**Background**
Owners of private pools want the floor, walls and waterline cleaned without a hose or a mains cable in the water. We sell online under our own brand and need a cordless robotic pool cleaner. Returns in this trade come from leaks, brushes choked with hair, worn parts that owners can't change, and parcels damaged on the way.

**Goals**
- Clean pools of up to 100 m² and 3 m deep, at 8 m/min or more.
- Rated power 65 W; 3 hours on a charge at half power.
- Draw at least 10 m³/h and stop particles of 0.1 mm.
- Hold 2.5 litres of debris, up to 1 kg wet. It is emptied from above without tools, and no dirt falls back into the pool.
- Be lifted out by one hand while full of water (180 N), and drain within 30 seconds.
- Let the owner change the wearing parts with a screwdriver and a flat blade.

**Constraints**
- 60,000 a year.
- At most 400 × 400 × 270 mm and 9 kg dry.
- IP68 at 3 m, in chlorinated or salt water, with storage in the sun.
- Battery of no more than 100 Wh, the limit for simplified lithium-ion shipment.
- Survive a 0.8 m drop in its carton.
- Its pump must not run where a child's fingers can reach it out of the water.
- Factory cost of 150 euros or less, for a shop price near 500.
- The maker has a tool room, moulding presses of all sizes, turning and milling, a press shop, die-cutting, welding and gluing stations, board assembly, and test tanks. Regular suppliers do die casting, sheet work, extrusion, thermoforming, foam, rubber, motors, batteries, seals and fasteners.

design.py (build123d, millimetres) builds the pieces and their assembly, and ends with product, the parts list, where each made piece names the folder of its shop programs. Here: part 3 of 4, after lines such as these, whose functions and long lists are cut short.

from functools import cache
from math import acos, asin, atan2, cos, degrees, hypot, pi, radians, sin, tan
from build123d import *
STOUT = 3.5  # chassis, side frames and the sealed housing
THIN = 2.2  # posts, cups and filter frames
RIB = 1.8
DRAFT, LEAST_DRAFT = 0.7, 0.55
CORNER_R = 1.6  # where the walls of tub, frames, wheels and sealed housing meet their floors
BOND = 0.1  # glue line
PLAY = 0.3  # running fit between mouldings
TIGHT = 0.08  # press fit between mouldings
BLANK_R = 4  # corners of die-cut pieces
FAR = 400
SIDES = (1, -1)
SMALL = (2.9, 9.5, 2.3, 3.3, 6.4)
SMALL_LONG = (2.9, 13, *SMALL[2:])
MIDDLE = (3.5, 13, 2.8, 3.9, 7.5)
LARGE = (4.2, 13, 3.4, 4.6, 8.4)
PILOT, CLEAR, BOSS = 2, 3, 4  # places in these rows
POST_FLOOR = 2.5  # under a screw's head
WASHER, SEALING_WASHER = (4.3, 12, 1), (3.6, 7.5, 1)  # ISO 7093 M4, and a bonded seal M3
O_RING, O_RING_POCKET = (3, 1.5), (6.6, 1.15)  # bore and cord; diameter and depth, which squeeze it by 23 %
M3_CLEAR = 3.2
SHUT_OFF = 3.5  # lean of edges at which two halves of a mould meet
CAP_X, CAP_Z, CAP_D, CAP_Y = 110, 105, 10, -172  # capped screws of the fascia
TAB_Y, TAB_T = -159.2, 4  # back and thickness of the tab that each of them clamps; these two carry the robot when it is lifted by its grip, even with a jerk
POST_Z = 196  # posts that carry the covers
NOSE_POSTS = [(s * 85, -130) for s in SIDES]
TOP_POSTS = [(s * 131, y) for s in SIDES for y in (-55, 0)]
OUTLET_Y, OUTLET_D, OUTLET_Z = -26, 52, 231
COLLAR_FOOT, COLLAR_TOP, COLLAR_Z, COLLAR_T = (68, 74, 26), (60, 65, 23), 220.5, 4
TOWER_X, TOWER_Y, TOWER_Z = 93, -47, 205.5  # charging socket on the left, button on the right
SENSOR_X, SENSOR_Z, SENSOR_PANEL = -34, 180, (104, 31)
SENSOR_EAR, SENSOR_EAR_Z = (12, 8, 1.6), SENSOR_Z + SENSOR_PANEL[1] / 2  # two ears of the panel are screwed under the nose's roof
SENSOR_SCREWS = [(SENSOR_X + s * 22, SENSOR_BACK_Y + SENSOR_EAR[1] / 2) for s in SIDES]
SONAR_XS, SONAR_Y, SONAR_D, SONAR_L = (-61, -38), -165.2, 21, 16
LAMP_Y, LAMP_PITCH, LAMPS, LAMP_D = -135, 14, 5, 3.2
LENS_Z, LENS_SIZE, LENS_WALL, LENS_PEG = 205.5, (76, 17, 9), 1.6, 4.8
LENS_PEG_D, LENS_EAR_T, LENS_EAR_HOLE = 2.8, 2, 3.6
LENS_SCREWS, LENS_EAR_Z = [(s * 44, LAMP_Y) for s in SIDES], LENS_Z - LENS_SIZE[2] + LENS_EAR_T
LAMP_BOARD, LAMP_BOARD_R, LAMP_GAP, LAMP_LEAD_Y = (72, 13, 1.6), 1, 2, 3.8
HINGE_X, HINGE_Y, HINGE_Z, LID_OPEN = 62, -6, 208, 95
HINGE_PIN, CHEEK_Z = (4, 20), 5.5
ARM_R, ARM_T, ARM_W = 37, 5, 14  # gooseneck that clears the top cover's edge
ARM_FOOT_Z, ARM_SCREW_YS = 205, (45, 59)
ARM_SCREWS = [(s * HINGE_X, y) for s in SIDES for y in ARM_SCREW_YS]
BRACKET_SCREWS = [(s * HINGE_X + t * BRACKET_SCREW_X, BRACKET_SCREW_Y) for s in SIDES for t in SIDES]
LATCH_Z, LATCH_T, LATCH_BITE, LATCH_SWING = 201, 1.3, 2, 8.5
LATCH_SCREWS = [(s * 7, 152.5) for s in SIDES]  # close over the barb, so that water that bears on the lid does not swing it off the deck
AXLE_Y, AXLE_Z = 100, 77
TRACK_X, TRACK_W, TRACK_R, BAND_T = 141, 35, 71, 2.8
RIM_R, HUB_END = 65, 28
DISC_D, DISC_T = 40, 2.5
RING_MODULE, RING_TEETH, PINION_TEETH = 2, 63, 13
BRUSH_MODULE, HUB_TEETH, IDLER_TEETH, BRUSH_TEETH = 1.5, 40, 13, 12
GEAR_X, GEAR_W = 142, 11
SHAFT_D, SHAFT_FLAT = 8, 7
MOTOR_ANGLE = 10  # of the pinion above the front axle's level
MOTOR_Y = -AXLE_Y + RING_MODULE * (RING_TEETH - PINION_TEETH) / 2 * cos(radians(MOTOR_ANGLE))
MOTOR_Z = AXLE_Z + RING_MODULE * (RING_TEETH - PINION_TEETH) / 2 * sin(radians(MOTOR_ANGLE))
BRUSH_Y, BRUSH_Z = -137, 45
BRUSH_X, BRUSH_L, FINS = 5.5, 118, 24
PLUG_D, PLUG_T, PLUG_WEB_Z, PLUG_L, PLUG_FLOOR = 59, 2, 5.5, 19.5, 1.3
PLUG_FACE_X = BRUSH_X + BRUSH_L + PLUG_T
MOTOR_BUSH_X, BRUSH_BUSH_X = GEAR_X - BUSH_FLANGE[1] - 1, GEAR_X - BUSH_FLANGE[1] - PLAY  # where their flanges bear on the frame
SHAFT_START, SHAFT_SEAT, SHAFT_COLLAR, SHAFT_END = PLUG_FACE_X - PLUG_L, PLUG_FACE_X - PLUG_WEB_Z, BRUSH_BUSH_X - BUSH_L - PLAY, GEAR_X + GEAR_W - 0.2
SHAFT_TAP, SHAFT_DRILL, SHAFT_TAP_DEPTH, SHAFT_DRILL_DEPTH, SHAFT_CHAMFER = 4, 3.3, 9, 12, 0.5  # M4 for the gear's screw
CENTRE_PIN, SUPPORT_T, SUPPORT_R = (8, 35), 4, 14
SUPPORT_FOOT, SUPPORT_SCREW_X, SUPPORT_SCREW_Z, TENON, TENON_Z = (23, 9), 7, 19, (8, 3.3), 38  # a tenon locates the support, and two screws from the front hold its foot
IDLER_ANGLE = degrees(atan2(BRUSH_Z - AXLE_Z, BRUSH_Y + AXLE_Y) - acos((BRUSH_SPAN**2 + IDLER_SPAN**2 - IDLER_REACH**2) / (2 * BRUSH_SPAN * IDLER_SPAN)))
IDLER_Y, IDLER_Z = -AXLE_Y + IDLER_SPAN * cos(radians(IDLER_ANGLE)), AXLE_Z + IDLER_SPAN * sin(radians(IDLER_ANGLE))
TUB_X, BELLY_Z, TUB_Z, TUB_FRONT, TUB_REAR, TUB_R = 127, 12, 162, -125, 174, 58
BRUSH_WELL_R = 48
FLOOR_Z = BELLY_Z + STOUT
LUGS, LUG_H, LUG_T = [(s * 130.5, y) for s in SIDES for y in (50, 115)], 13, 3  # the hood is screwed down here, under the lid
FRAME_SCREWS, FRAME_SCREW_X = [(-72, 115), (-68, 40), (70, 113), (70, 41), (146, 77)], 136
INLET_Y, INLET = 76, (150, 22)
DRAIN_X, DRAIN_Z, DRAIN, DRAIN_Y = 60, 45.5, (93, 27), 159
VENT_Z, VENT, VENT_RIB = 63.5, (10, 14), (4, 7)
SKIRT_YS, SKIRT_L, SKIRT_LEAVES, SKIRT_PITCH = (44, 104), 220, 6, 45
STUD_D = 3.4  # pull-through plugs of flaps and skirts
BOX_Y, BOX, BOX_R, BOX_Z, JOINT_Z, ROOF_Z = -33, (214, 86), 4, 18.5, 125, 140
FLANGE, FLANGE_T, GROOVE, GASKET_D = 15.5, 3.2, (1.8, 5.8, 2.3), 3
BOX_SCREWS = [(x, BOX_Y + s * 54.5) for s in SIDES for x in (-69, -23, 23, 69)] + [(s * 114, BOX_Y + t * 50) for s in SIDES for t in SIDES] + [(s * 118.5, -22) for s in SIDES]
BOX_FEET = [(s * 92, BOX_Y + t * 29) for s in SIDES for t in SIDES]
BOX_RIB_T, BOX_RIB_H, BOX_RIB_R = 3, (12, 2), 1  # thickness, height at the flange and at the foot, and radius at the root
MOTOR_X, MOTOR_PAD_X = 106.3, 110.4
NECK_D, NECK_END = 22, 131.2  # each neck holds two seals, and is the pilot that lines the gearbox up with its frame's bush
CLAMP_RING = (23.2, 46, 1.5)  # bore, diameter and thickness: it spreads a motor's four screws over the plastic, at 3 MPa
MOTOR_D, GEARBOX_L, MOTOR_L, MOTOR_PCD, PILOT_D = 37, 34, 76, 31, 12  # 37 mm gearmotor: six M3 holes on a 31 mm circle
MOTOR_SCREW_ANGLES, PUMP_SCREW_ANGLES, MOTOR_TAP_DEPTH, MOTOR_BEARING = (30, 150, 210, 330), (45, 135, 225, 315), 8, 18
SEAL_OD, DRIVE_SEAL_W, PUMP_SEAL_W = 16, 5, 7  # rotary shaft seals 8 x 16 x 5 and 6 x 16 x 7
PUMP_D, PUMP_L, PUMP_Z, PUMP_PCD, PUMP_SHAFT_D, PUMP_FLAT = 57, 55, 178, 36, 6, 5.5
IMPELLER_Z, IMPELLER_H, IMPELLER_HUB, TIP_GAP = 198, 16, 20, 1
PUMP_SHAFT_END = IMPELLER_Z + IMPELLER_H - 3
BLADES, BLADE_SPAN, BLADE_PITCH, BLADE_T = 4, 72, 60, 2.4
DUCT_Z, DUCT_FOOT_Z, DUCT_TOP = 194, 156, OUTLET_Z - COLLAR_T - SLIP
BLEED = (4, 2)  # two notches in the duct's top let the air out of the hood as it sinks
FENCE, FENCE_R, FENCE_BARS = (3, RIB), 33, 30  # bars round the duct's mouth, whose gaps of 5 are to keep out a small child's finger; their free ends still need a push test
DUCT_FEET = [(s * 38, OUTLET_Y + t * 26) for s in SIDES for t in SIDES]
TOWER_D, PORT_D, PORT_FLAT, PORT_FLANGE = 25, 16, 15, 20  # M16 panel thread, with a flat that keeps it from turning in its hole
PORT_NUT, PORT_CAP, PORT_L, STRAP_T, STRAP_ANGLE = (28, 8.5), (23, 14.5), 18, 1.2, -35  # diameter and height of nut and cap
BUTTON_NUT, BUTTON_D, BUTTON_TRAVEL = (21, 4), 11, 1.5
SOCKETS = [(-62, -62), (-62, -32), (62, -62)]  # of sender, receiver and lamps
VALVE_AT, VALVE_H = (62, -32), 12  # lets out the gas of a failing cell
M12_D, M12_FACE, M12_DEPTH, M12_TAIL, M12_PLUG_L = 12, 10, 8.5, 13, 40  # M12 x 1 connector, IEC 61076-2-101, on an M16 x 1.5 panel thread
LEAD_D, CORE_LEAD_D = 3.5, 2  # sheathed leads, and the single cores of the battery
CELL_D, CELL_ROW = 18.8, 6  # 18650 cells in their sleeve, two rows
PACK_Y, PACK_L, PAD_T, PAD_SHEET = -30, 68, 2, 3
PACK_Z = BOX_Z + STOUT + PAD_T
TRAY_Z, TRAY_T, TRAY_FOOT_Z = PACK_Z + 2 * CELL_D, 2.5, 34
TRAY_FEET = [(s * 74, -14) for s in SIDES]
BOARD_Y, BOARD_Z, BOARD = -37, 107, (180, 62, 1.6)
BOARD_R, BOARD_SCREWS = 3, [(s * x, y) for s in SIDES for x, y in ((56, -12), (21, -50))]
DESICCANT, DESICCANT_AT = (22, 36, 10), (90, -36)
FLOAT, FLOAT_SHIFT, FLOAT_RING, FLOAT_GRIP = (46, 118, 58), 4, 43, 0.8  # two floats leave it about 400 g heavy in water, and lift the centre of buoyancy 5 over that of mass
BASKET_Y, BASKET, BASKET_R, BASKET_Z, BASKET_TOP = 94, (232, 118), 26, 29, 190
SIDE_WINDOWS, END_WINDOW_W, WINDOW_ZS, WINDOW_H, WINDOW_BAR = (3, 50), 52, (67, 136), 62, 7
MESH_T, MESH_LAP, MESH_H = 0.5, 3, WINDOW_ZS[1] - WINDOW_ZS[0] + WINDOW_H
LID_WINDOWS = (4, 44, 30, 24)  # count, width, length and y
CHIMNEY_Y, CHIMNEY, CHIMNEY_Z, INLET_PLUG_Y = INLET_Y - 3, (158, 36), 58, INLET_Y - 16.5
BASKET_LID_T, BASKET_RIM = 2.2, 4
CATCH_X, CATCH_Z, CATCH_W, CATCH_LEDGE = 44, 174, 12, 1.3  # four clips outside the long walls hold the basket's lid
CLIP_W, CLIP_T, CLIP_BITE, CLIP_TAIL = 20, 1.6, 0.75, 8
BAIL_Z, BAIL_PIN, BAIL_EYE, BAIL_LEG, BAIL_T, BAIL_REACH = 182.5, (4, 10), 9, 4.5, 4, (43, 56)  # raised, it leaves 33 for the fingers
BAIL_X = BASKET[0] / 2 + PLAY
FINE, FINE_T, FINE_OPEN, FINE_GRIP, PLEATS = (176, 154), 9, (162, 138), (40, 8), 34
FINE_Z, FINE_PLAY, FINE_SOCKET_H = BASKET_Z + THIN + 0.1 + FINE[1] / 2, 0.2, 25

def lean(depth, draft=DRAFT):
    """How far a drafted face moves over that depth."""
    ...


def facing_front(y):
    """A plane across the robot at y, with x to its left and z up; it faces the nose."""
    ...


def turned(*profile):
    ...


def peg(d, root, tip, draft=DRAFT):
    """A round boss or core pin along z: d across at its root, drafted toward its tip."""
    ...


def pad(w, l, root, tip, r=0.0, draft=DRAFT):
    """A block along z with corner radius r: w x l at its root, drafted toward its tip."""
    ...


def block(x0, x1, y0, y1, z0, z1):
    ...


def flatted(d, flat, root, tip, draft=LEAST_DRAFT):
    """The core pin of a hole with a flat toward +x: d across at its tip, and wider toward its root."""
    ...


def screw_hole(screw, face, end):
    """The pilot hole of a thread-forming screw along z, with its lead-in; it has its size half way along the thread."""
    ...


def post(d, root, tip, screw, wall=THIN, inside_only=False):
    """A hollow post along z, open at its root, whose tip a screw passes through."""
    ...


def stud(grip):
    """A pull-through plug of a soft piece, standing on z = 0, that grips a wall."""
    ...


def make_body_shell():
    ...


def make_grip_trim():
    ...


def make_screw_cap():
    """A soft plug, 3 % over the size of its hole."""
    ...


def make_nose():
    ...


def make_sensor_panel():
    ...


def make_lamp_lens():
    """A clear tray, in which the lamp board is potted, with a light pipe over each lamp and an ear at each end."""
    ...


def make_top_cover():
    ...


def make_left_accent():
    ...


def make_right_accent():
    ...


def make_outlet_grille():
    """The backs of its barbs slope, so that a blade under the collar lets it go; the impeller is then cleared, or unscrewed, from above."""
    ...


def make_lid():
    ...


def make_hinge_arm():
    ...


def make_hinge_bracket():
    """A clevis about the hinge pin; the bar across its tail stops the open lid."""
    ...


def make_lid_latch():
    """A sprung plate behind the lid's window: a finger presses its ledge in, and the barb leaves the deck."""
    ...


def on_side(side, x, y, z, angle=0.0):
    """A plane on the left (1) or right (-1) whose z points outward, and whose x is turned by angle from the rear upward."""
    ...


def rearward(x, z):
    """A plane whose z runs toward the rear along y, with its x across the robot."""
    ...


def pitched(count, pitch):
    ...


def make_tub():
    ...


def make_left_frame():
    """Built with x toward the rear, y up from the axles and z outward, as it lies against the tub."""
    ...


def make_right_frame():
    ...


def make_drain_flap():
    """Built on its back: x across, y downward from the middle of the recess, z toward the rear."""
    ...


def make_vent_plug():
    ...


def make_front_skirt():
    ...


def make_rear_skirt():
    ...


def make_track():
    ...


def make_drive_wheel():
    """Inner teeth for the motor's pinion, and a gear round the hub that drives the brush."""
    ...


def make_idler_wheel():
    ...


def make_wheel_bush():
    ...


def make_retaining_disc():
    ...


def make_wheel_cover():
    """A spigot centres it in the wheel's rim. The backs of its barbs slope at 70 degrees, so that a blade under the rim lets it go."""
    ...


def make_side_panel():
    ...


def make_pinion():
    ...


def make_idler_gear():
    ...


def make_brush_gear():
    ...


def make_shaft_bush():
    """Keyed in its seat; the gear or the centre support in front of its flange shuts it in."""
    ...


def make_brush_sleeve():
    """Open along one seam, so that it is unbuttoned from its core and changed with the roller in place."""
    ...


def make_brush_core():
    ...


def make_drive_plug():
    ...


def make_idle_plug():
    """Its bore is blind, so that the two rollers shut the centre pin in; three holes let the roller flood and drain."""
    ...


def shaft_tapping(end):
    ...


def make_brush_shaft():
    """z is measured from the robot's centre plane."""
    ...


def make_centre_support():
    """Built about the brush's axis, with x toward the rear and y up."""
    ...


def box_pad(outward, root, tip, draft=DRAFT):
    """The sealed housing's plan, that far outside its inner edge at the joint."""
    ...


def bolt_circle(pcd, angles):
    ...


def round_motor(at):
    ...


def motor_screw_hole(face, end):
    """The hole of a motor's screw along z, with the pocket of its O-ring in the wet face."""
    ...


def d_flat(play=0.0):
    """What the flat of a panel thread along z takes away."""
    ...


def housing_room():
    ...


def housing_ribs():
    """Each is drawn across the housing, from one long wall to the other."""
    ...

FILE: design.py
def make_housing():
    inner, outer, depth = GROOVE
    with BuildPart() as housing:
        add(box_pad(STOUT, JOINT_Z, BOX_Z, 0.6))
        fillet(housing.edges().group_by(Axis.Z)[0], CORNER_R + STOUT)
        add(housing_ribs())
        add(box_pad(FLANGE, JOINT_Z - depth - FLANGE_T, JOINT_Z - depth))
        fillet(housing.edges().filter_by_position(Axis.Z, BOX_Z, JOINT_Z - depth - FLANGE_T / 2).filter_by(lambda edge: edge.is_interior), BOX_RIB_R)
        add(box_pad(outer + 2.6, JOINT_Z - depth, JOINT_Z))
        add([Pos(x, y) * peg(MIDDLE[BOSS] + 0.2, JOINT_Z - depth - 1, z) for x, y in BOX_SCREWS for z in (JOINT_Z, JOINT_Z - 13)])
        add(box_pad(outer, JOINT_Z, JOINT_Z - depth) - box_pad(inner, JOINT_Z - depth, JOINT_Z), mode=Mode.SUBTRACT)
        add([Pos(x, y) * screw_hole(MIDDLE, JOINT_Z, JOINT_Z - 13) for x, y in BOX_SCREWS], mode=Mode.SUBTRACT)
        for s in SIDES:
            at = on_side(s, 0, MOTOR_Y, MOTOR_Z)
            neck_r = NECK_D / 2 - lean(NECK_END - MOTOR_PAD_X)
            add([at * peg(CLAMP_RING[1] + 1, MOTOR_PAD_X - 2, MOTOR_PAD_X), at * turned((0, MOTOR_PAD_X), (NECK_D / 2, MOTOR_PAD_X), (neck_r, NECK_END - 0.6), (neck_r - 0.6, NECK_END), (0, NECK_END))])
        add(housing_room(), mode=Mode.SUBTRACT)
        for s in SIDES:
            at, mouth_x = on_side(s, 0, MOTOR_Y, MOTOR_Z), MOTOR_PAD_X + 2 * DRIVE_SEAL_W + 1
            add(at * turned((0, MOTOR_X - 1), (PILOT_D / 2 + 0.05, MOTOR_X - 1), (PILOT_D / 2 + 0.05, MOTOR_PAD_X), (SEAL_OD / 2, MOTOR_PAD_X), (SEAL_OD / 2, mouth_x - 0.8), (SEAL_OD / 2 + 0.2, mouth_x), (SEAL_OD / 2 + 0.35, NECK_END), (0, NECK_END)), mode=Mode.SUBTRACT)
            add([hole * motor_screw_hole(MOTOR_PAD_X, MOTOR_X - 1) for hole in round_motor(at.location)], mode=Mode.SUBTRACT)
        add([Pos(x, y) * screw_hole(LARGE, BOX_Z, BOX_Z + 11) for x, y in BOX_FEET], mode=Mode.SUBTRACT)
    return housing.part


def make_gasket():
    inner, outer, _ = GROOVE
    middle = (inner + outer) / 2
    with BuildPart() as gasket:
        with BuildLine() as path:
            add(Pos(0, 0) * Wire(box_pad(middle, 0, 1, 0).faces().sort_by(Axis.Z)[0].outer_wire().translate((0, -BOX_Y, 0))))
        with BuildSketch(Plane.XZ):
            with Locations((BOX[0] / 2 + middle, 0)):
                Circle(GASKET_D / 2)
        sweep(path=path.wire())
    return gasket.part


def round_pump():
    return [(x, OUTLET_Y + y) for x, y in bolt_circle(PUMP_PCD, PUMP_SCREW_ANGLES)]


def cover_dome(wall):
    """The room under the housing's cover with its three towers, or what lies that far outside it."""
    with BuildPart() as part:
        add(box_pad(wall, JOINT_Z, ROOF_Z + wall))
        fillet(part.edges().group_by(Axis.Z)[-1], CORNER_R + wall)
        add(Pos(0, OUTLET_Y) * peg(PUMP_D + 1 + 2 * wall, PUMP_Z + wall, ROOF_Z, -DRAFT))
        add([Pos(s * TOWER_X, TOWER_Y) * peg(TOWER_D + 2 * wall, TOWER_Z - STOUT + wall, ROOF_Z - 2 * CORNER_R, -LEAST_DRAFT) for s in SIDES])
    return part.part


def make_housing_cover():
    top, roof = PUMP_Z + STOUT, ROOF_Z + STOUT
    mouth_z = top + 2 * PUMP_SEAL_W + 0.8
    with BuildPart() as cover:
        add([box_pad(FLANGE, JOINT_Z, JOINT_Z + FLANGE_T), cover_dome(STOUT)])
        add(Pos(0, OUTLET_Y) * peg(SEAL_OD + 6.5, top, mouth_z))
        add([Pos(x, y) * peg(MIDDLE[BOSS] + 0.4, roof, DUCT_FOOT_Z) for x, y in DUCT_FEET])
        add([Pos(x, BOX_Y + s * (BOX[1] / 2 + 8)) * pad(THIN, 12, JOINT_Z + 1, ROOF_Z - 3) for s in SIDES for x in (-92, -46, 0, 46, 92)])  # ribs that keep the flange flat
        add(cover_dome(0), mode=Mode.SUBTRACT)
        add(Pos(0, OUTLET_Y) * turned((0, PUMP_Z), (PILOT_D / 2 + 0.05, PUMP_Z), (PILOT_D / 2 + 0.05, top), (SEAL_OD / 2, top), (SEAL_OD / 2, mouth_z - 0.8), (SEAL_OD / 2 + 0.4, mouth_z), (0, mouth_z)), mode=Mode.SUBTRACT)
        add([Pos(x, y) * screw_hole(MIDDLE, DUCT_FOOT_Z, roof) for x, y in DUCT_FEET], mode=Mode.SUBTRACT)
        add([Pos(x, y) * motor_screw_hole(top, PUMP_Z) for x, y in round_pump()], mode=Mode.SUBTRACT)
        with Locations(*[(x, y, JOINT_Z + FLANGE_T) for x, y in BOX_SCREWS]):
            Hole(MIDDLE[CLEAR] / 2, STOUT + 0.5)
        with Locations(*[(x, y, ROOF_Z) for x, y in (*SOCKETS, VALVE_AT)], *[(s * TOWER_X, TOWER_Y, TOWER_Z - STOUT) for s in SIDES]):
            add(peg(PORT_D + 0.2, 0, STOUT, 0) - d_flat(0.1), mode=Mode.SUBTRACT)
    return cover.part


def clamp_ring_holes():
    """One ring suits the gearmotors and, turned by PUMP_SCREW_ANGLES[0], the pump's motor."""
    return bolt_circle(MOTOR_PCD, MOTOR_SCREW_ANGLES) + bolt_circle(PUMP_PCD, [a - PUMP_SCREW_ANGLES[0] for a in PUMP_SCREW_ANGLES])


def make_clamp_ring():
    bore, d, thickness = CLAMP_RING
    with BuildPart() as ring:
        with BuildSketch():
            Circle(d / 2)
            Circle(bore / 2, mode=Mode.SUBTRACT)
            with Locations(*clamp_ring_holes()):
                Circle(M3_CLEAR / 2, mode=Mode.SUBTRACT)
        extrude(amount=thickness)
    return ring.part


def make_float():
    """Bead foam, built about the tower that it is pushed over, from the housing's roof up."""
    w, l, h = FLOAT
    with BuildPart() as foam:
        add([Pos(FLOAT_SHIFT, 0) * pad(w, l, 0, h, 8, 1), peg(FLOAT_RING, 0, h, 1)])
        fillet(foam.edges().group_by(Axis.Z)[-1], 3)
        add(peg(TOWER_D + 2 * STOUT - FLOAT_GRIP, TOWER_Z - ROOF_Z - STOUT, 0, -LEAST_DRAFT), mode=Mode.SUBTRACT)
        chamfer(foam.faces().sort_by(Axis.Z)[0].inner_wires()[0].edges(), 1)
    return foam.part


def make_tray():
    """Holds the battery down and carries the main board."""
    top = TRAY_Z + TRAY_T
    posts = [(Pos(x, y), *post(14, top, TRAY_FOOT_Z, MIDDLE)) for x, y in TRAY_FEET]
    with BuildPart() as tray:
        with BuildSketch(Plane.XY.offset(TRAY_Z)) as plan:
            with Locations((0, TRAY_FEET[0][1])):
                Rectangle(2 * TRAY_FEET[0][0] + 22, 34)
            with Locations((0, -45)):
                Rectangle(54, 46)
            fillet(plan.vertices(), 4)
        extrude(amount=TRAY_T)
        add([at * outside for at, outside, _ in posts] + [Pos(x, y) * peg(12, top, BOARD_Z - 9, 2) for x, y in BOARD_SCREWS])
        add([Pos(x, y) * peg(SMALL[BOSS] + 0.2, BOARD_Z - 9, BOARD_Z) for x, y in BOARD_SCREWS])
        add([at * room for at, _, room in posts] + [Pos(x, y) * peg(12 - 2 * RIB, TRAY_Z, BOARD_Z - 11, 2) for x, y in BOARD_SCREWS], mode=Mode.SUBTRACT)
        add([Pos(x, y) * screw_hole(SMALL, BOARD_Z, BOARD_Z - 11) for x, y in BOARD_SCREWS], mode=Mode.SUBTRACT)
    return tray.part


def make_battery_pad():
    with BuildPart() as foam:
        with BuildSketch():
            RectangleRounded(CELL_ROW * CELL_D - 2, PACK_L - 2, BLANK_R)
        extrude(amount=PAD_SHEET)  # squeezed by the tray
    return foam.part


def make_main_board():
    with BuildPart() as board:
        with BuildSketch():
            RectangleRounded(*BOARD[:2], BOARD_R)
            with Locations(*[(x, y - BOARD_Y) for x, y in BOARD_SCREWS]):
                Circle(1.6, mode=Mode.SUBTRACT)
        extrude(amount=BOARD[2])
    return board.part


def make_lamp_board():
    with BuildPart() as board:
        with BuildSketch():
            RectangleRounded(*LAMP_BOARD[:2], LAMP_BOARD_R)
        extrude(amount=LAMP_BOARD[2])
    return board.part


def helical(turn, below, above, r0=IMPELLER_HUB / 2 - 1, r1=OUTLET_D / 2 + 1):
    """What lies between two heights about the middle of an impeller blade, a left-hand screw: turning anticlockwise, it lifts the water by BLADE_PITCH a turn."""
    sections = []
    for k in range(7):
        a = turn * (k / 6 - 0.5)
        z = IMPELLER_H / 2 - BLADE_PITCH * a / 360
        sections.append(Wire.make_polygon([(r0, 0, z + below), (r1, 0, z + below), (r1, 0, z + above), (r0, 0, z + above)]).rotate(Axis.Z, a))
    return Solid.make_loft(sections)


def under_blades():
    return [Rot(0, 0, 360 * k / BLADES) * helical(BLADE_SPAN, -2 * IMPELLER_H, 0, r1=OUTLET_D / 2 + 3) for k in range(BLADES)]


def make_impeller():
    with BuildPart() as impeller:
        with PolarLocations(0, BLADES):
            add(helical(BLADE_SPAN - 1, -BLADE_T / 2, BLADE_T / 2, IMPELLER_HUB / 2 - 1.3))
        add(peg(OUTLET_D - 2 * TIP_GAP, -1, FAR, 0), mode=Mode.INTERSECT)
        add(peg(IMPELLER_HUB, IMPELLER_H, 0, LEAST_DRAFT))  # the hub is drafted away from the blades, both ways
        add(peg(IMPELLER_HUB + 0.5, 0, IMPELLER_H, LEAST_DRAFT) - under_blades())
        add(peg(IMPELLER_HUB - 4, 0, IMPELLER_H - 3) - peg(PUMP_SHAFT_D + 4.8, 0, IMPELLER_H, -DRAFT), mode=Mode.SUBTRACT)
        add([flatted(PUMP_SHAFT_D + 0.02, PUMP_FLAT + 0.02, 0, PUMP_SHAFT_END - IMPELLER_Z), peg(M3_CLEAR, 0, IMPELLER_H, 0)], mode=Mode.SUBTRACT)
    return impeller.part


def make_pump_duct():
    """Built about the impeller's axis: a bell mouth on four hollow legs. The impeller passes through its top."""
    r, top, plate = OUTLET_D / 2, DUCT_TOP, DUCT_Z + TRAY_T
    legs = [(Pos(x, y - OUTLET_Y), *post(14, plate, DUCT_FOOT_Z, MIDDLE)) for x, y in DUCT_FEET]
    with BuildPart() as duct:
        with BuildSketch(Plane.XY.offset(DUCT_Z)):
            Circle(r + 10)
            for x, y in DUCT_FEET[:2]:
                SlotCenterPoint((0, 0), (x, y - OUTLET_Y), 17)
        extrude(amount=TRAY_T)
        add([at * outside for at, outside, _ in legs])
        with PolarLocations(FENCE_R, FENCE_BARS):  # they end just above the pump's tower
            add(pad(*FENCE, DUCT_Z + 1, PUMP_Z + STOUT + 1))
        add(turned((0, plate), (r + THIN + 2.5, plate), (r + THIN + lean(top - plate), plate + 2.5), (r + THIN, top), (0, top)))
        with BuildSketch(Plane.XZ):
            with BuildLine():
                bell = RadiusArc((r + 4.3, DUCT_Z), (r + 0.3, DUCT_Z + 4), 4)
                Polyline(bell @ 1, (r, top), (0, top), (0, DUCT_Z), bell @ 0)
            make_face()
        revolve(axis=Axis.Z, mode=Mode.SUBTRACT)
        add([at * room for at, _, room in legs], mode=Mode.SUBTRACT)
        add(pad(FAR, BLEED[0], top - BLEED[1], top, draft=-SHUT_OFF), mode=Mode.SUBTRACT)
    return duct.part


# Filters; the basket's pieces are built about its upright middle


def basket_body(inset, floor):
    return pad(BASKET[0] - 2 * inset, BASKET[1] - 2 * inset, BASKET_TOP, floor, BASKET_R - inset)


def cassette_face(z):
    """How far the inner face of a cassette lies from the basket's middle at that height."""
    return BASKET[1] / 2 - THIN - lean(BASKET_TOP - z) - FINE_T


def basket_room():
    floor = BASKET_Z + THIN
    chimney = Pos(0, CHIMNEY_Y - BASKET_Y) * pad(CHIMNEY[0] + 2 * THIN, CHIMNEY[1] + 2 * THIN, BASKET_Z, CHIMNEY_Z, 3 + THIN)
    x, y = FINE[0] / 2 + FINE_PLAY + RIB / 2, cassette_face(floor) - FINE_PLAY - RIB / 2
    legs = ((x, y + FINE_T / 2 + 0.5, RIB, FINE_T + RIB + 1), (x - 2, y, 4, RIB))  # the feet of the cassettes stand behind these angles
    sockets = [Pos(s * u, t * v) * pad(w, l, floor - 1, floor + FINE_SOCKET_H) for u, v, w, l in legs for s in SIDES for t in SIDES]
    return basket_body(THIN, floor) - [chimney, *sockets]


def basket_walls():
    """For each wall a plane on its inside, at the rim, with y up the wall and z outward; and the widths of its windows."""
    count, w = SIDE_WINDOWS
    walls = [(a, BASKET[1] / 2, [(x, w) for x in pitched(count, w + WINDOW_BAR)]) for a in (0, 180)] + [(a, BASKET[0] / 2, [(0, END_WINDOW_W)]) for a in (90, 270)]
    return [(Rot(0, 0, a) * Pos(0, THIN - reach, BASKET_TOP) * Rot(90 + DRAFT, 0, 0), windows) for a, reach, windows in walls]


def make_basket():
    with BuildPart() as basket:
        add(basket_body(0, BASKET_Z))
        add(basket_room(), mode=Mode.SUBTRACT)
        add(Pos(0, CHIMNEY_Y - BASKET_Y) * pad(*CHIMNEY, BASKET_Z, CHIMNEY_Z - THIN, 3), mode=Mode.SUBTRACT)
        add(Pos(0, INLET_Y - BASKET_Y) * pad(INLET[0] - 4, INLET[1] - 2, CHIMNEY_Z - 4, CHIMNEY_Z + 1, 3), mode=Mode.SUBTRACT)
        with Locations(*[(x, INLET_PLUG_Y - BASKET_Y, CHIMNEY_Z) for x in pitched(4, SKIRT_PITCH)]):
            Hole(STUD_D / 2, THIN + 1)
        add([at * Pos(x, z - BASKET_TOP) * pad(w, WINDOW_H, -1, 4, 3, -2) for at, windows in basket_walls() for x, w in windows for z in WINDOW_ZS], mode=Mode.SUBTRACT)
        add([at * Pos(s * CATCH_X, CATCH_Z + THIN / 2 - BASKET_TOP) * pad(CATCH_W, THIN, 1, THIN + lean(BASKET_TOP - CATCH_Z) + CATCH_LEDGE) for at, _ in basket_walls()[:2] for s in SIDES])
        add([on_side(s, 0, 0, BAIL_Z) * peg(BAIL_PIN[0] + PLAY, BAIL_X - BAIL_PIN[1], BAIL_X, 0) for s in SIDES], mode=Mode.SUBTRACT)
    return basket.part


def mesh_panel(w, h):
    with BuildPart() as mesh:
        with BuildSketch():
            RectangleRounded(w + 2 * MESH_LAP, h + 2 * MESH_LAP, BLANK_R)
        extrude(amount=MESH_T)
    return mesh.part


def make_side_mesh():
    return mesh_panel(*FINE_OPEN)


def make_end_mesh():
    return mesh_panel(END_WINDOW_W, MESH_H)


def make_lid_mesh():
    count, w, l, y = LID_WINDOWS
    return mesh_panel(count * (w + WINDOW_BAR) - WINDOW_BAR, 2 * y + l)


def at_clips():
    """For each clip of the basket's lid, a place on the outside of the wall, with y outward."""
    return [Rot(0, 0, a) * Pos(s * CATCH_X, BASKET[1] / 2) for a in (0, 180) for s in SIDES]


def clip_window():
    """Lets the mould reach a clip's barb from above."""
    low, high = CATCH_Z - 0.1, BASKET_TOP + BASKET_LID_T
    inner, outer = 0.2 - THIN + lean(high - low, SHUT_OFF), CATCH_LEDGE + PLAY
    along_clip = Pos(0, outer - FAR / 2) * pad(FAR, FAR, low, high, draft=-LEAST_DRAFT)
    return (Pos(0, outer) * pad(CATCH_W, 2 * (outer - inner), low, high, draft=-SHUT_OFF)) & along_clip


def clip():
    """It hangs outside the wall and catches under a ledge; a thumb under its tail lifts it off with 6 N."""
    top, catch, inner, tip = BASKET_TOP + BASKET_LID_T, CATCH_Z - 0.1, CATCH_LEDGE + PLAY, CATCH_LEDGE - CLIP_BITE
    outer, tail = inner + CLIP_T, catch - CLIP_TAIL
    with BuildPart() as part:
        with BuildSketch(Plane.YZ):
            Polygon((-1, top), (outer - 0.25, top), (outer, catch - 2), (outer + 1.4, tail + 0.8), (outer + 1.4, tail), (outer, tail), (inner + 0.1, catch - 3), (inner - 0.2, BASKET_TOP), (-1, BASKET_TOP), align=None)
        extrude(amount=CLIP_W / 2 + 1, both=True)
        add(pad(CLIP_W, FAR, tail, top, draft=LEAST_DRAFT), mode=Mode.INTERSECT)
        with BuildSketch(Plane.YZ):  # barb with its lead-in
            Polygon((inner + 0.5, catch), (tip, catch), (tip, catch - 0.6), (inner + 0.5, catch - 3.4), align=None)
        extrude(amount=CATCH_W / 2 - 0.2, both=True)
    return part.part


def make_basket_lid():
    top, rim, (count, w, l, y) = BASKET_TOP + BASKET_LID_T, THIN + 0.2, LID_WINDOWS
    low = BASKET_TOP - BASKET_RIM
    with BuildPart() as lid:
        add(pad(*BASKET, BASKET_TOP, top, BASKET_R))
        add(basket_body(rim, low) - pad(BASKET[0] - 2 * rim - 3.4, BASKET[1] - 2 * rim - 3.4, low, BASKET_TOP, BASKET_R - rim - 1.7))
        with Locations((0, 0, top)):
            with GridLocations(w + WINDOW_BAR, 2 * y, count, 2):
                Box(w, l, 2 * BASKET_LID_T + 1, mode=Mode.SUBTRACT)
        with GridLocations(FINE[0] - 56, 2 * (cassette_face(low) - FINE_PLAY) - RIB, 2, 2):  # ribs that keep the heads of the cassettes against the walls
            add(pad(40, RIB, BASKET_TOP, low - 5, draft=2))
        add([at * clip() for at in at_clips()])
        add([at * clip_window() for at in at_clips()], mode=Mode.SUBTRACT)
    return lid.part


def make_bail():
    """Built about its pins, lying toward the rear. It hangs in the basket's own end walls, so the lid carries nothing."""
    (inner, outer), outside = BAIL_REACH, BAIL_X + BAIL_LEG
    with BuildPart() as bail:
        with BuildSketch():
            RectangleRounded(2 * outside, 2 * outer, 20)
            RectangleRounded(2 * BAIL_X, 2 * inner, 4, mode=Mode.SUBTRACT)
            Rectangle(FAR, FAR, align=(Align.CENTER, Align.MAX), mode=Mode.SUBTRACT)
        extrude(amount=BAIL_T / 2, both=True)
        add([on_side(s, 0, 0, 0) * peg(BAIL_EYE, BAIL_X, outside, 0) for s in SIDES])
        Cylinder((BAIL_PIN[0] - TIGHT / 2) / 2, FAR, rotation=(0, 90, 0), mode=Mode.SUBTRACT)
    return bail.part


def make_inlet_flap():
    """Lies on the basket's chimney; y runs from its plugs toward the rear."""
    w, reach = CHIMNEY[0] - 4, INLET_Y + INLET[1] / 2 + 2 - INLET_PLUG_Y
    with BuildPart() as flap:
        with BuildSketch(Plane.YZ):
            Polygon((-4, 0), (reach, 0), (reach, 1.4), (6, 1.4), (5.5, 0.7), (4, 0.7), (3.5, 2), (-4, 2), align=None)
        extrude(amount=w / 2, both=True)
        with Locations(*[Plane((x, 0, 0), z_dir=(0, 0, -1)) for x in pitched(4, SKIRT_PITCH)]):
            add(stud(THIN))
    return flap.part


def make_filter_frame():
    """A cassette, built on the face that carries the mesh, with y up and z toward the wall, on which the flow presses its rim. It is drawn out of the open basket by its grip."""
    (w, h), (open_w, open_h), columns = FINE, FINE_OPEN, SIDE_WINDOWS[0]
    with BuildPart() as frame:
        add(pad(w, h, FINE_T, 0, 4))
        add(pad(w - 2 * THIN, h - 2 * THIN, FINE_T, RIB), mode=Mode.SUBTRACT)
        pitch = ((open_w + WINDOW_BAR) / columns, (open_h + WINDOW_BAR) / 2)
        with GridLocations(*pitch, columns, 2):
            Box(pitch[0] - WINDOW_BAR, pitch[1] - WINDOW_BAR, 2 * FINE_T, mode=Mode.SUBTRACT)
        add(Pos(0, h / 2 - 1.3) * pad(FINE_GRIP[0], THIN, 0, -FINE_GRIP[1]))
    return frame.part


def make_filter_pleats():
    """Its edges are bonded into the frame all round."""
    w, h = (v - 2 * THIN - 4 * BOND for v in FINE)
    folds = [(w * (k / (2 * PLEATS) - 0.5), RIB + (FINE_T - RIB - 1.6) * (k % 2)) for k in range(2 * PLEATS + 1)]
    with BuildPart() as pleats:
        with BuildSketch(Plane.XZ):
            Polygon(*folds, *[(x, z + 1.4) for x, z in folds[::-1]], align=None)
        extrude(amount=h / 2, both=True)
    return pleats.part


# Bought parts


def pan_screw(d, length, head, height, tip, tip_length):
    """Its head bears on z = 0."""
    with BuildPart() as screw:
        with BuildSketch(Plane.XZ):
            Polygon((0, -length), (tip / 2, -length), (d / 2, tip_length - length), (d / 2, 0), (head / 2, 0), (head / 2, 0.55 * height), (0.32 * head, height), (0, height), align=None)
        revolve(axis=Axis.Z)
    return screw.part


def make_tapping_screw(size):
    d, length = size[:2]
    return pan_screw(d, length, round(1.9 * d, 1), 0.83 * d, 0.2 * d, 0.8 * d)


def make_motor_screw(length):
    return pan_screw(3, length, 5.6, 2.4, 2.3, 0.36)


def make_gear_screw():
    return pan_screw(SHAFT_TAP, 8, 8, 3.1, 3.1, 0.48)


def make_washer(size):
    bore, d, t = size
    with BuildPart() as washer:
        Cylinder(d / 2, t, align=(Align.CENTER, Align.CENTER, Align.MIN))
        Hole(bore / 2)
    return washer.part


def grooved_pin(size, start, end):
    """Three grooves throw up ridges along a part of its length, which bite into the hole."""
    d, length = size
    with BuildPart() as pin:
        Cylinder(d / 2, length, align=(Align.CENTER, Align.CENTER, Align.MIN))
        chamfer(pin.edges().filter_by(GeomType.CIRCLE), d / 10)
        with Locations((0, 0, (start + end) / 2)):
            with PolarLocations(d / 2 - 0.4, 3):
                Cylinder(0.5, end - start)
    return pin.part


def make_centre_pin():
    return grooved_pin(CENTRE_PIN, CENTRE_PIN[1] / 3, 2 * CENTRE_PIN[1] / 3)


def make_end_pin(size):
    """Its ridges lie in the cheek or eye that it enters by."""
    return grooved_pin(size, size[1] - 2.6, size[1] - 0.5)


def make_o_ring():
    bore, cord = O_RING
    with BuildPart() as ring:
        Torus((bore + cord) / 2, cord / 2)
    return ring.part


def make_shaft_seal(d, w):
    """Its closed side lies on z = 0; the sprung lip opens toward the water at +z."""
    r, h = d / 2, (SEAL_OD - d) / 2
    ring = [(0.93, 0), (1, 0.1), (1, 0.9), (0.93, 1), (0.76, 1), (0.72, 0.95), (0.72, 0.28)]
    lip = [(0.3, 0.28), (0.25, 0.42), (0.3, 0.56), (0.3, 0.76), (0.36, 0.8), (0.36, 0.88), (0.3, 0.95), (0.23, 0.95), (0, 0.72), (0.205, 0.28), (0.22, 0)]
    with BuildPart() as seal:
        with BuildSketch(Plane.XZ):
            Polygon(*[(r + a * h, b * w) for a, b in ring], *[(r + a * w, b * w) for a, b in lip], align=None)
        revolve(axis=Axis.Z)
    return seal.part


def make_gearmotor():
    """Planetary gearbox, brushless motor and Hall sensor cap; the mounting face lies on z = 0."""
    r = MOTOR_D / 2
    with BuildPart() as motor:
        with BuildSketch(Plane.XZ):
            Polygon((0, -MOTOR_L), (r - 2.5, -MOTOR_L), (r - 1.5, 1 - MOTOR_L), (r - 1.5, 8 - MOTOR_L), (r - 0.5, 8 - MOTOR_L), (r - 0.5, -GEARBOX_L), (r, -GEARBOX_L), (r, -0.5), (r - 0.5, 0), (PILOT_D / 2, 0), (PILOT_D / 2, 3), (SHAFT_D / 2 + 0.03, 3), (SHAFT_D / 2 + 0.03, -MOTOR_BEARING), (0, -MOTOR_BEARING), align=None)
        revolve(axis=Axis.Z)
        with Locations(*bolt_circle(MOTOR_PCD, range(30, 360, 60))):
            Hole(1.5, MOTOR_TAP_DEPTH)
    return motor.part


def make_gearmotor_shaft():
    r, end, c = SHAFT_D / 2, SHAFT_END - MOTOR_X, SHAFT_CHAMFER
    with BuildPart() as shaft:
        add(turned((0, 0.1 - MOTOR_BEARING), (r, 0.1 - MOTOR_BEARING), (r, end - c), (r - c, end), (0, end)))
        add([block(SHAFT_FLAT - r, SHAFT_D, -SHAFT_D, SHAFT_D, GEAR_X - MOTOR_X, FAR), shaft_tapping(end)], mode=Mode.SUBTRACT)
    return shaft.part


def make_pump_motor():
    """Brushless, with two end shields; the mounting face lies on z = 0."""
    r = PUMP_D / 2
    with BuildPart() as motor:
        with BuildSketch(Plane.XZ):
            Polygon((0, -PUMP_L), (r - 2, -PUMP_L), (r, 2 - PUMP_L), (r, 12 - PUMP_L), (r - 0.7, 12 - PUMP_L), (r - 0.7, -10), (r, -10), (r, -1), (r - 1, 0), (PILOT_D / 2, 0), (PILOT_D / 2, 2), (PUMP_SHAFT_D / 2 + 0.03, 2), (PUMP_SHAFT_D / 2 + 0.03, -MOTOR_BEARING), (0, -MOTOR_BEARING), align=None)
        revolve(axis=Axis.Z)
        with Locations(*bolt_circle(PUMP_PCD, PUMP_SCREW_ANGLES)):
            Hole(1.5, MOTOR_TAP_DEPTH)
    return motor.part


def make_pump_shaft():
    r, end = PUMP_SHAFT_D / 2, PUMP_SHAFT_END - PUMP_Z
    with BuildPart() as shaft:
        add(turned((0, 0.1 - MOTOR_BEARING), (r, 0.1 - MOTOR_BEARING), (r, end - 0.4), (r - 0.4, end), (0, end)))
        add([block(PUMP_FLAT - r, PUMP_SHAFT_D, -PUMP_SHAFT_D, PUMP_SHAFT_D, IMPELLER_Z - PUMP_Z - 0.5, FAR), peg(3, end, end - SHAFT_TAP_DEPTH, 0)], mode=Mode.SUBTRACT)
    return shaft.part


def make_battery():
    """Two rows of cells in a shrunk sleeve, with the protection board across one end."""
    with BuildPart() as pack:
        with BuildSketch(facing_front(0)):
            with Locations((0, CELL_D)):
                with GridLocations(CELL_D, CELL_D, CELL_ROW, 2):
                    Circle(CELL_D / 2)
                RectangleRounded(CELL_ROW * CELL_D - 5, 2 * CELL_D - 5, 6)
        extrude(amount=PACK_L / 2, both=True)
        with BuildSketch(facing_front(PACK_L / 2)):
            with Locations((0, CELL_D)):
                RectangleRounded(CELL_ROW * CELL_D - 0.6, 2 * CELL_D - 0.6, CELL_D / 2)
        extrude(amount=3)
    return pack.part


def make_desiccant():
    with BuildPart() as bag:
        Box(*DESICCANT, align=(Align.CENTER, Align.CENTER, Align.MIN))
        fillet(bag.edges(), 3)
    return bag.part


def panel_barrel(length, bore, bore_depth):
    """A barrel that comes through the panel from behind, against its sealed flange; the panel's outside is z = 0."""
    r, flange = PORT_D / 2, PORT_FLANGE / 2
    with BuildPart() as barrel:
        add(turned((0, -20), (r - 1, -20), (r - 1, -STOUT - 3), (flange, -STOUT - 3), (flange, -STOUT), (r, -STOUT), (r, length - 0.5), (r - 0.5, length), (bore / 2, length), (bore / 2, length - bore_depth), (0, length - bore_depth)))
        add(Pos(0, 0, -STOUT) * d_flat(), mode=Mode.SUBTRACT)
        with Locations((0, 0, -22)):
            with GridLocations(LEAD_D - 1, 0, 2, 1):  # solder tags
                Box(0.6, 2.5, 4)
    return barrel.part


def ribbed(d, z0, z1, ribs, depth):
    with BuildPart() as part:
        with BuildSketch(Plane.XY.offset(z0)):
            Circle(d / 2)
            with PolarLocations(d / 2, ribs):
                Circle(depth, mode=Mode.SUBTRACT)
        extrude(amount=z1 - z0)
    return part.part


def make_charging_socket():
    with BuildPart() as socket:
        add(panel_barrel(PORT_L, 11, 9))
        with Locations((0, 0, PORT_L - 6)):
            with GridLocations(5, 0, 2, 1):  # contact pins
                Cylinder(0.75, 6)
    return socket.part


def make_socket_nut():
    d, h = PORT_NUT
    with BuildPart() as nut:
        add([peg(d - 2, 0, h, 0), ribbed(d, h - 4, h, 32, 0.9)])
        Hole(PORT_D / 2)
    return nut.part


def make_socket_cap():
    (d, h), foot = PORT_CAP, PORT_NUT[1] + STRAP_T
    top = foot + h
    with BuildPart() as cap:
        add(ribbed(d, foot, top - 1, 12, 1.7))
        add(turned((0, top - 1), (d / 2 - 1.8, top - 1), (d / 2 - 2.8, top), (2, top), (2, top + STRAP_T + 0.2), (3.8, top + STRAP_T + 0.2), (3.8, top + 4), (2.8, top + 5), (0, top + 5)))
        add(peg(PORT_D, foot, PORT_L + 0.5, 0), mode=Mode.SUBTRACT)
    return cap.part


def make_cap_strap():
    """Its rings lie under the cap and round the cap's knob."""
    low, high, reach = PORT_NUT[1], PORT_NUT[1] + STRAP_T + PORT_CAP[1], PORT_NUT[0] / 2 + 4
    with BuildPart() as strap:
        with BuildSketch(Plane.XZ) as loop:
            Polygon((0, low), (reach, low), (reach, high + STRAP_T), (0, high + STRAP_T), align=None)
            fillet(loop.vertices().group_by(Axis.X)[-1], 4.2)
            with Locations((0, (low + high + STRAP_T) / 2)):
                RectangleRounded(2 * (reach - STRAP_T), high - low - STRAP_T, 3, mode=Mode.SUBTRACT)
        extrude(amount=1.75, both=True)
        add([peg(PORT_D + 5, low, low + STRAP_T, 0), peg(10, high, high + STRAP_T, 0)])
        add([peg(PORT_D + 0.3, low, low + STRAP_T, 0), peg(4.3, high, high + STRAP_T, 0)], mode=Mode.SUBTRACT)
    return strap.part


def make_button_body():
    return panel_barrel(BUTTON_NUT[1] + 1, BUTTON_D + 0.2, 3 + BUTTON_TRAVEL)


def make_button():
    with BuildPart() as button:
        with Locations((0, 0, BUTTON_NUT[1] - 2)):
            Cylinder(BUTTON_D / 2, 3 + BUTTON_TRAVEL, align=(Align.CENTER, Align.CENTER, Align.MIN))
        fillet(button.edges().sort_by(Axis.Z)[-1], 1.2)
    return button.part


def make_button_nut():
    d, h = BUTTON_NUT
    with BuildPart() as nut:
        Cylinder(d / 2, h, align=(Align.CENTER, Align.CENTER, Align.MIN))
        chamfer(nut.edges().sort_by(Axis.Z)[-1], 0.8)
        Hole(PORT_D / 2)
    return nut.part


def hexagon(flats, z0, z1):
    with BuildPart() as part:
        with BuildSketch(Plane.XY.offset(z0)):
            RegularPolygon(flats / 2, 6, major_radius=False)
        extrude(amount=z1 - z0)
    return part.part


def make_sensor_socket():
    """Comes through the roof from inside; its sealed flange bears on z = 0."""
    r, floor = PORT_D / 2, M12_FACE - M12_DEPTH
    with BuildPart() as socket:
        add(turned((0, -M12_TAIL), (4, -M12_TAIL), (4, -9), (r, -9), (r, -3), (PORT_FLANGE / 2, -3), (PORT_FLANGE / 2, 0), (r, 0), (r, M12_FACE - 0.4), (r - 0.4, M12_FACE), (M12_D / 2, M12_FACE), (M12_D / 2, floor), (0, floor)))
        add(d_flat(), mode=Mode.SUBTRACT)
    return socket.part


def make_relief_valve():
    r = PORT_D / 2
    with BuildPart() as valve:
        add(turned((0, -1), (r - 3, -1), (r - 3, -3), (PORT_FLANGE / 2, -3), (PORT_FLANGE / 2, 0), (r, 0), (r, VALVE_H - 0.4), (r - 0.4, VALVE_H), (r - 3, VALVE_H), (r - 3, VALVE_H - 3), (0, VALVE_H - 3)))
        add(d_flat(), mode=Mode.SUBTRACT)
    return valve.part


def make_panel_nut():
    with BuildPart() as nut:
        add(hexagon(19, STOUT, STOUT + 3))
        Hole(PORT_D / 2)
    return nut.part


def make_sensor_plug():
    """Moulded on its lead; the front of its threaded ring lies on z = 0."""
    r = M12_D / 2
    with BuildPart() as plug:
        add(turned((0, 0), (r - 0.5, 0), (r, 0.5), (r, 28), (4.5, 30), (3.2, M12_PLUG_L), (0, M12_PLUG_L)))
        add(ribbed(15, M12_DEPTH, M12_DEPTH + 8, 18, 0.6))
    return plug.part

def make_sonar():
    """Its face lies on z = 0."""
    with BuildPart() as sonar:
        add(turned((0, 0), (SONAR_D / 2 - 0.6, 0), (SONAR_D / 2, 0.6), (SONAR_D / 2, SONAR_L - 4), (SONAR_D / 2 - 3, SONAR_L), (0, SONAR_L)))
    return sonar.part


def make_potting():
    """Fills the lamp lens under its board, round the lead."""
    w, l, h = LENS_SIZE
    with BuildPart() as resin:
        add(pad(w - 2 * LENS_WALL, l - 2 * LENS_WALL, -h, -LENS_WALL - LAMP_GAP - LAMP_BOARD[2], 1))
        with Locations((0, LAMP_LEAD_Y)):
            Hole(LEAD_D / 2 + 0.1)
    return resin.part


# Placing


def upward(x, y, z):
    return Pos(x, y, z)


def downward(x, y, z):
    return Pos(x, y, z) * Rot(180, 0, 0)


def meshed(direction, driver_angle, driver_teeth, teeth):
    """The angle at which a gear meshes with the one that drives it from outside."""
    return direction + 180 + 180 / teeth + (direction - driver_angle) * driver_teeth / teeth


def copies(name, *numbers):
    """Names of copies: those numbered, or the first so many."""
    return [f"{name}-{k}" for k in (numbers if len(numbers) > 1 else range(1, numbers[0] + 1))]


def put(names, way, travel=30):
    return {"put": [names] if isinstance(names, str) else names, "from": way, "travel": travel}


def tapped(d, pitch, spots, z0, z1, male=False):
    return [{"male": male, "d": d, "pitch": pitch, "from": [x, y, z0], "to": [x, y, z1]} for x, y in spots]


if __name__ == "__main__":
    pinion_angle = MOTOR_ANGLE - MOTOR_ANGLE * RING_TEETH / PINION_TEETH
    idler_angle = meshed(IDLER_ANGLE, 0, HUB_TEETH, IDLER_TEETH)
    brush_angle = meshed(degrees(atan2(BRUSH_Z - IDLER_Z, BRUSH_Y - IDLER_Y)), idler_angle, IDLER_TEETH, BRUSH_TEETH)
    wheels = [(s, y) for y in (-AXLE_Y, AXLE_Y) for s in SIDES]
    at_wheel = lambda s, y, out=0: on_side(s, TRACK_X + out, y, AXLE_Z)
    at_motor = lambda s, x, angle=0: on_side(s, x, MOTOR_Y, MOTOR_Z, angle)
    at_idler = lambda s, x: on_side(s, x, IDLER_Y, IDLER_Z, idler_angle)
    at_brush = lambda s, x: on_side(s, x, BRUSH_Y, BRUSH_Z, brush_angle)
    at_basket = Pos(0, BASKET_Y)
    at_socket, at_button = Pos(TOWER_X, TOWER_Y, TOWER_Z), Pos(-TOWER_X, TOWER_Y, TOWER_Z)
    gear_end, stub_end, plug_z = GEAR_X + GEAR_W, HUB_END + PLAY, ROOF_Z + M12_FACE - M12_DEPTH
    ring_seats = [at_motor(s, MOTOR_PAD_X).location for s in SIDES] + [upward(0, OUTLET_Y, PUMP_Z + STOUT) * Rot(0, 0, PUMP_SCREW_ANGLES[0])]
    motor_seats = [hole for at in ring_seats[:2] for hole in round_motor(at)] + [upward(x, y, PUMP_Z + STOUT) for x, y in round_pump()]
    gear_ends = [at_motor(s, gear_end).location for s in SIDES] + [at_brush(s, gear_end).location for s in SIDES]
    idler_ends = [at_idler(s, gear_end + PLAY).location for s in SIDES]
    mesh_seats = [at_basket * at * Pos(0, sum(WINDOW_ZS) / 2 - BASKET_TOP, -MESH_T) for at, _ in basket_walls()[2:]]
    cassette_seats = [at_basket * at * Pos(0, FINE_Z - BASKET_TOP, -FINE_T) for at, _ in basket_walls()[:2]]
    lamp_z = LENS_Z - LENS_WALL - LAMP_GAP - LAMP_BOARD[2]

    small, small_long, middle, large = (make_tapping_screw(size) for size in (SMALL, SMALL_LONG, MIDDLE, LARGE))
    screw_cap, hinge_arm, hinge_bracket, hinge_pin, sonar = make_screw_cap(), make_hinge_arm(), make_hinge_bracket(), make_end_pin(HINGE_PIN), make_sonar()
    drain_flap, foam = make_drain_flap(), make_float()
    track, drive_wheel, idler_wheel, wheel_bush, disc = make_track(), make_drive_wheel(), make_idler_wheel(), make_wheel_bush(), make_retaining_disc()
    wheel_cover, side_panel, pinion, idler_gear, brush_gear = make_wheel_cover(), make_side_panel(), make_pinion(), make_idler_gear(), make_brush_gear()
    bush, sleeve, core, drive_plug, idle_plug, brush_shaft = make_shaft_bush(), make_brush_sleeve(), make_brush_core(), make_drive_plug(), make_idle_plug(), make_brush_shaft()
    gearmotor, gearmotor_shaft, motor_screw, gear_screw = make_gearmotor(), make_gearmotor_shaft(), make_motor_screw(12), make_gear_screw()
    drive_seal, pump_seal = make_shaft_seal(SHAFT_D, DRIVE_SEAL_W), make_shaft_seal(PUMP_SHAFT_D, PUMP_SEAL_W)
    washer, sealing_washer, side_mesh, end_mesh = make_washer(WASHER), make_washer(SEALING_WASHER), make_side_mesh(), make_end_mesh()
    sensor_socket, panel_nut, sensor_plug = make_sensor_socket(), make_panel_nut(), make_sensor_plug()
    clamp_ring, o_ring, filter_frame, pleats, bail_pin = make_clamp_ring(), make_o_ring(), make_filter_frame(), make_filter_pleats(), make_end_pin(BAIL_PIN)

    assembly = Compound(children=[
        Pos() * make_tub(),  # Tub-1
        on_side(1, 0, 0, AXLE_Z) * make_left_frame(),  # Left frame-1
        on_side(-1, 0, 0, AXLE_Z) * make_right_frame(),  # Right frame-1
        *[on_side(s, FRAME_SCREW_X + LUG_T, y, z) * middle for s in SIDES for y, z in FRAME_SCREWS],  # Frame screw
        *[rearward(s * DRAIN_X, DRAIN_Z).offset(DRAIN_Y) * drain_flap for s in SIDES],  # Drain flap
        rearward(0, VENT_Z).offset(TUB_REAR) * make_vent_plug(),  # Vent plug-1
        Pos(0, SKIRT_YS[0], BELLY_Z) * make_front_skirt(),  # Front skirt-1
        Pos(0, SKIRT_YS[1], BELLY_Z) * make_rear_skirt(),  # Rear skirt-1
        *[Pos(s * TOWER_X, TOWER_Y, ROOF_Z + STOUT) * Rot(0, 0, 90 - 90 * s) * foam for s in SIDES],  # Float
        Pos() * make_body_shell(),  # Body shell-1
        *[upward(x, y, TUB_Z + POST_FLOOR) * middle for x, y in LUGS],  # Shell screw
        *[Pos(s * CAP_X, TAB_Y - TAB_T, CAP_Z) * Rot(90, 0, 0) * large for s in SIDES],  # Fascia screw
        *[Pos(s * CAP_X, CAP_Y, CAP_Z) * Rot(90, 0, 0) * screw_cap for s in SIDES],  # Screw cap
        Pos() * make_grip_trim(),  # Grip trim-1
        Pos() * make_nose(),  # Nose-1
        Pos() * make_sensor_panel(),  # Sensor panel-1
        *[downward(x, y, SENSOR_EAR_Z - SENSOR_EAR[2]) * small for x, y in SENSOR_SCREWS],  # Sensor panel screw
        *[rearward(x, SENSOR_Z).offset(SONAR_Y) * sonar for x in SONAR_XS],  # Sonar
        Pos(0, LAMP_Y, LENS_Z) * make_lamp_lens(),  # Lamp lens-1
        *[downward(x, y, LENS_EAR_Z - LENS_EAR_T) * small for x, y in LENS_SCREWS],  # Lens screw
        Pos(0, LAMP_Y, lamp_z) * make_lamp_board(),  # Lamp board-1
        Pos(0, LAMP_Y, LENS_Z) * make_potting(),  # Potting-1
        Pos() * make_top_cover(),  # Top cover-1
        *[downward(x, y, POST_Z - POST_FLOOR) * small for x, y in NOSE_POSTS + TOP_POSTS],  # Cover screw
        Pos() * make_left_accent(),  # Left accent-1
        Pos() * make_right_accent(),  # Right accent-1
        Pos(0, OUTLET_Y, COLLAR_Z) * make_outlet_grille(),  # Outlet grille-1
        *[Pos(s * HINGE_X, HINGE_Y, HINGE_Z) * hinge_bracket for s in SIDES],  # Hinge bracket
        *[downward(x, y, HINGE_Z - POST_FLOOR) * small for x, y in BRACKET_SCREWS],  # Bracket screw
        *[on_side(1, s * HINGE_X - HINGE_PIN[1] / 2, HINGE_Y, HINGE_Z) * hinge_pin for s in SIDES],  # Hinge pin
        *[on_side(1, s * HINGE_X, HINGE_Y, HINGE_Z) * hinge_arm for s in SIDES],  # Hinge arm
        *[downward(x, y, ARM_FOOT_Z - ARM_T) * small_long for x, y in ARM_SCREWS],  # Arm screw
        Pos() * make_lid(),  # Lid-1
        Pos() * make_lid_latch(),  # Lid latch-1
        *[downward(x, y, LATCH_Z - POST_FLOOR) * small for x, y in LATCH_SCREWS],  # Latch screw
        *[at_wheel(s, 0) * track for s in SIDES],  # Track
        *[at_wheel(s, -AXLE_Y) * drive_wheel for s in SIDES],  # Drive wheel
        *[at_wheel(s, AXLE_Y) * idler_wheel for s in SIDES],  # Idler wheel
        *[at_wheel(s, y) * wheel_bush for s, y in wheels],  # Wheel bush
        *[at_wheel(s, y, stub_end) * disc for s, y in wheels],  # Retaining disc
        *[at_wheel(s, y, stub_end + DISC_T) * large for s, y in wheels],  # Wheel screw
        *[at_wheel(s, y) * wheel_cover for s, y in wheels],  # Wheel cover
        *[at_wheel(s, 0) * side_panel for s in SIDES],  # Side panel
        *[at_motor(s, GEAR_X, pinion_angle) * pinion for s in SIDES],  # Pinion
        *[at_idler(s, GEAR_X) * idler_gear for s in SIDES],  # Idler gear
        *[at_brush(s, gear_end) * Rot(180, 0, 0) * brush_gear for s in SIDES],  # Brush gear
        *[at * washer for at in gear_ends + idler_ends],  # Gear washer
        *[at * Pos(0, 0, WASHER[2]) * gear_screw for at in gear_ends],  # Gear screw
        *[at * Pos(0, 0, WASHER[2]) * middle for at in idler_ends],  # Idler screw
        *[on_side(s, *seat) * bush for seat in ((MOTOR_BUSH_X, MOTOR_Y, MOTOR_Z), (BRUSH_BUSH_X, BRUSH_Y, BRUSH_Z)) for s in SIDES],  # Frame bush
        *[at_brush(-s, PLUG_T - PLUG_WEB_Z - BRUSH_X) * bush for s in SIDES],  # Roller bush
        *[on_side(s, BRUSH_X, BRUSH_Y, BRUSH_Z) * sleeve for s in SIDES],  # Brush sleeve
        *[on_side(s, BRUSH_X, BRUSH_Y, BRUSH_Z) * core for s in SIDES],  # Brush core
        *[at_brush(-s, -PLUG_FACE_X) * drive_plug for s in SIDES],  # Drive plug
        *[at_brush(s, BRUSH_X - PLUG_T) * idle_plug for s in SIDES],  # Idle plug
        *[at_brush(s, 0) * brush_shaft for s in SIDES],  # Brush shaft
        on_side(1, 0, BRUSH_Y, BRUSH_Z) * make_centre_support(),  # Centre support-1
        on_side(1, -CENTRE_PIN[1] / 2, BRUSH_Y, BRUSH_Z) * make_centre_pin(),  # Centre pin-1
        *[Pos(s * SUPPORT_SCREW_X, BRUSH_Y + BRUSH_WELL_R - POST_FLOOR, SUPPORT_SCREW_Z) * Rot(90, 0, 0) * small for s in SIDES],  # Support screw
        Pos() * make_housing(),  # Housing-1
        *[downward(x, y, FLOOR_Z) * large for x, y in BOX_FEET],  # Unit screw
        Pos(0, BOX_Y, JOINT_Z - GROOVE[2] / 2) * make_gasket(),  # Gasket-1
        Pos() * make_housing_cover(),  # Housing cover-1
        *[upward(x, y, JOINT_Z + FLANGE_T) * middle for x, y in BOX_SCREWS],  # Housing screw
        *[at_motor(s, MOTOR_X) * gearmotor for s in SIDES],  # Gearmotor
        *[at_motor(s, MOTOR_X, pinion_angle) * gearmotor_shaft for s in SIDES],  # Gearmotor shaft
        *[at_motor(s, MOTOR_PAD_X + k * DRIVE_SEAL_W) * drive_seal for k in range(2) for s in SIDES],  # Drive seal
        Pos(0, OUTLET_Y, PUMP_Z) * make_pump_motor(),  # Pump motor-1
        Pos(0, OUTLET_Y, PUMP_Z) * make_pump_shaft(),  # Pump shaft-1
        *[Pos(0, OUTLET_Y, PUMP_Z + STOUT + k * PUMP_SEAL_W) * pump_seal for k in range(2)],  # Pump seal
        *[at * Pos(0, 0, -O_RING_POCKET[1] / 2) * o_ring for at in motor_seats],  # O-ring
        *[at * clamp_ring for at in ring_seats],  # Clamp ring
        *[at * Pos(0, 0, CLAMP_RING[2]) * sealing_washer for at in motor_seats],  # Sealing washer
        *[at * Pos(0, 0, CLAMP_RING[2] + SEALING_WASHER[2]) * motor_screw for at in motor_seats],  # Motor screw
        Pos(0, OUTLET_Y, IMPELLER_Z) * make_impeller(),  # Impeller-1
        upward(0, OUTLET_Y, IMPELLER_Z + IMPELLER_H) * make_motor_screw(10),  # Impeller screw-1
        Pos(0, OUTLET_Y) * make_pump_duct(),  # Pump duct-1
        *[upward(x, y, DUCT_FOOT_Z + POST_FLOOR) * middle for x, y in DUCT_FEET],  # Duct screw
        Pos(0, PACK_Y, BOX_Z + STOUT) * make_battery_pad(),  # Battery pad-1
        Pos(0, PACK_Y, PACK_Z) * make_battery(),  # Battery-1
        Pos(*DESICCANT_AT, BOX_Z + STOUT) * make_desiccant(),  # Desiccant-1
        Pos() * make_tray(),  # Tray-1
        *[upward(x, y, TRAY_FOOT_Z + POST_FLOOR) * middle for x, y in TRAY_FEET],  # Tray screw
        Pos(0, BOARD_Y, BOARD_Z) * make_main_board(),  # Main board-1
        *[upward(x, y, BOARD_Z + BOARD[2]) * small for x, y in BOARD_SCREWS],  # Board screw
        at_socket * make_charging_socket(),  # Charging socket-1
        at_socket * make_socket_nut(),  # Socket nut-1
        at_socket * Rot(0, 0, STRAP_ANGLE) * make_cap_strap(),  # Cap strap-1
        at_socket * make_socket_cap(),  # Socket cap-1
        at_button * make_button_body(),  # Button body-1
        at_button * make_button(),  # Button-1
        at_button * make_button_nut(),  # Button nut-1
        *[upward(x, y, ROOF_Z) * sensor_socket for x, y in SOCKETS],  # Sensor socket
        *[upward(x, y, ROOF_Z) * panel_nut for x, y in SOCKETS],  # Sensor socket nut
        upward(*VALVE_AT, ROOF_Z) * make_relief_valve(),  # Relief valve-1
        upward(*VALVE_AT, ROOF_Z) * panel_nut,  # Valve nut-1
        *[upward(x, y, plug_z) * sensor_plug for x, y in SOCKETS],  # Sensor plug
        at_basket * make_basket(),  # Basket-1
        *[at * Pos(0, 0, -MESH_T) * side_mesh for at in cassette_seats],  # Side mesh
        *[at * end_mesh for at in mesh_seats],  # End mesh
        Pos(0, INLET_PLUG_Y, CHIMNEY_Z) * make_inlet_flap(),  # Inlet flap-1
        at_basket * make_basket_lid(),  # Basket lid-1
        Pos(0, BASKET_Y, BASKET_TOP - MESH_T) * make_lid_mesh(),  # Lid mesh-1
        *[at * filter_frame for at in cassette_seats],  # Filter frame
        *[at * pleats for at in cassette_seats],  # Filter pleats
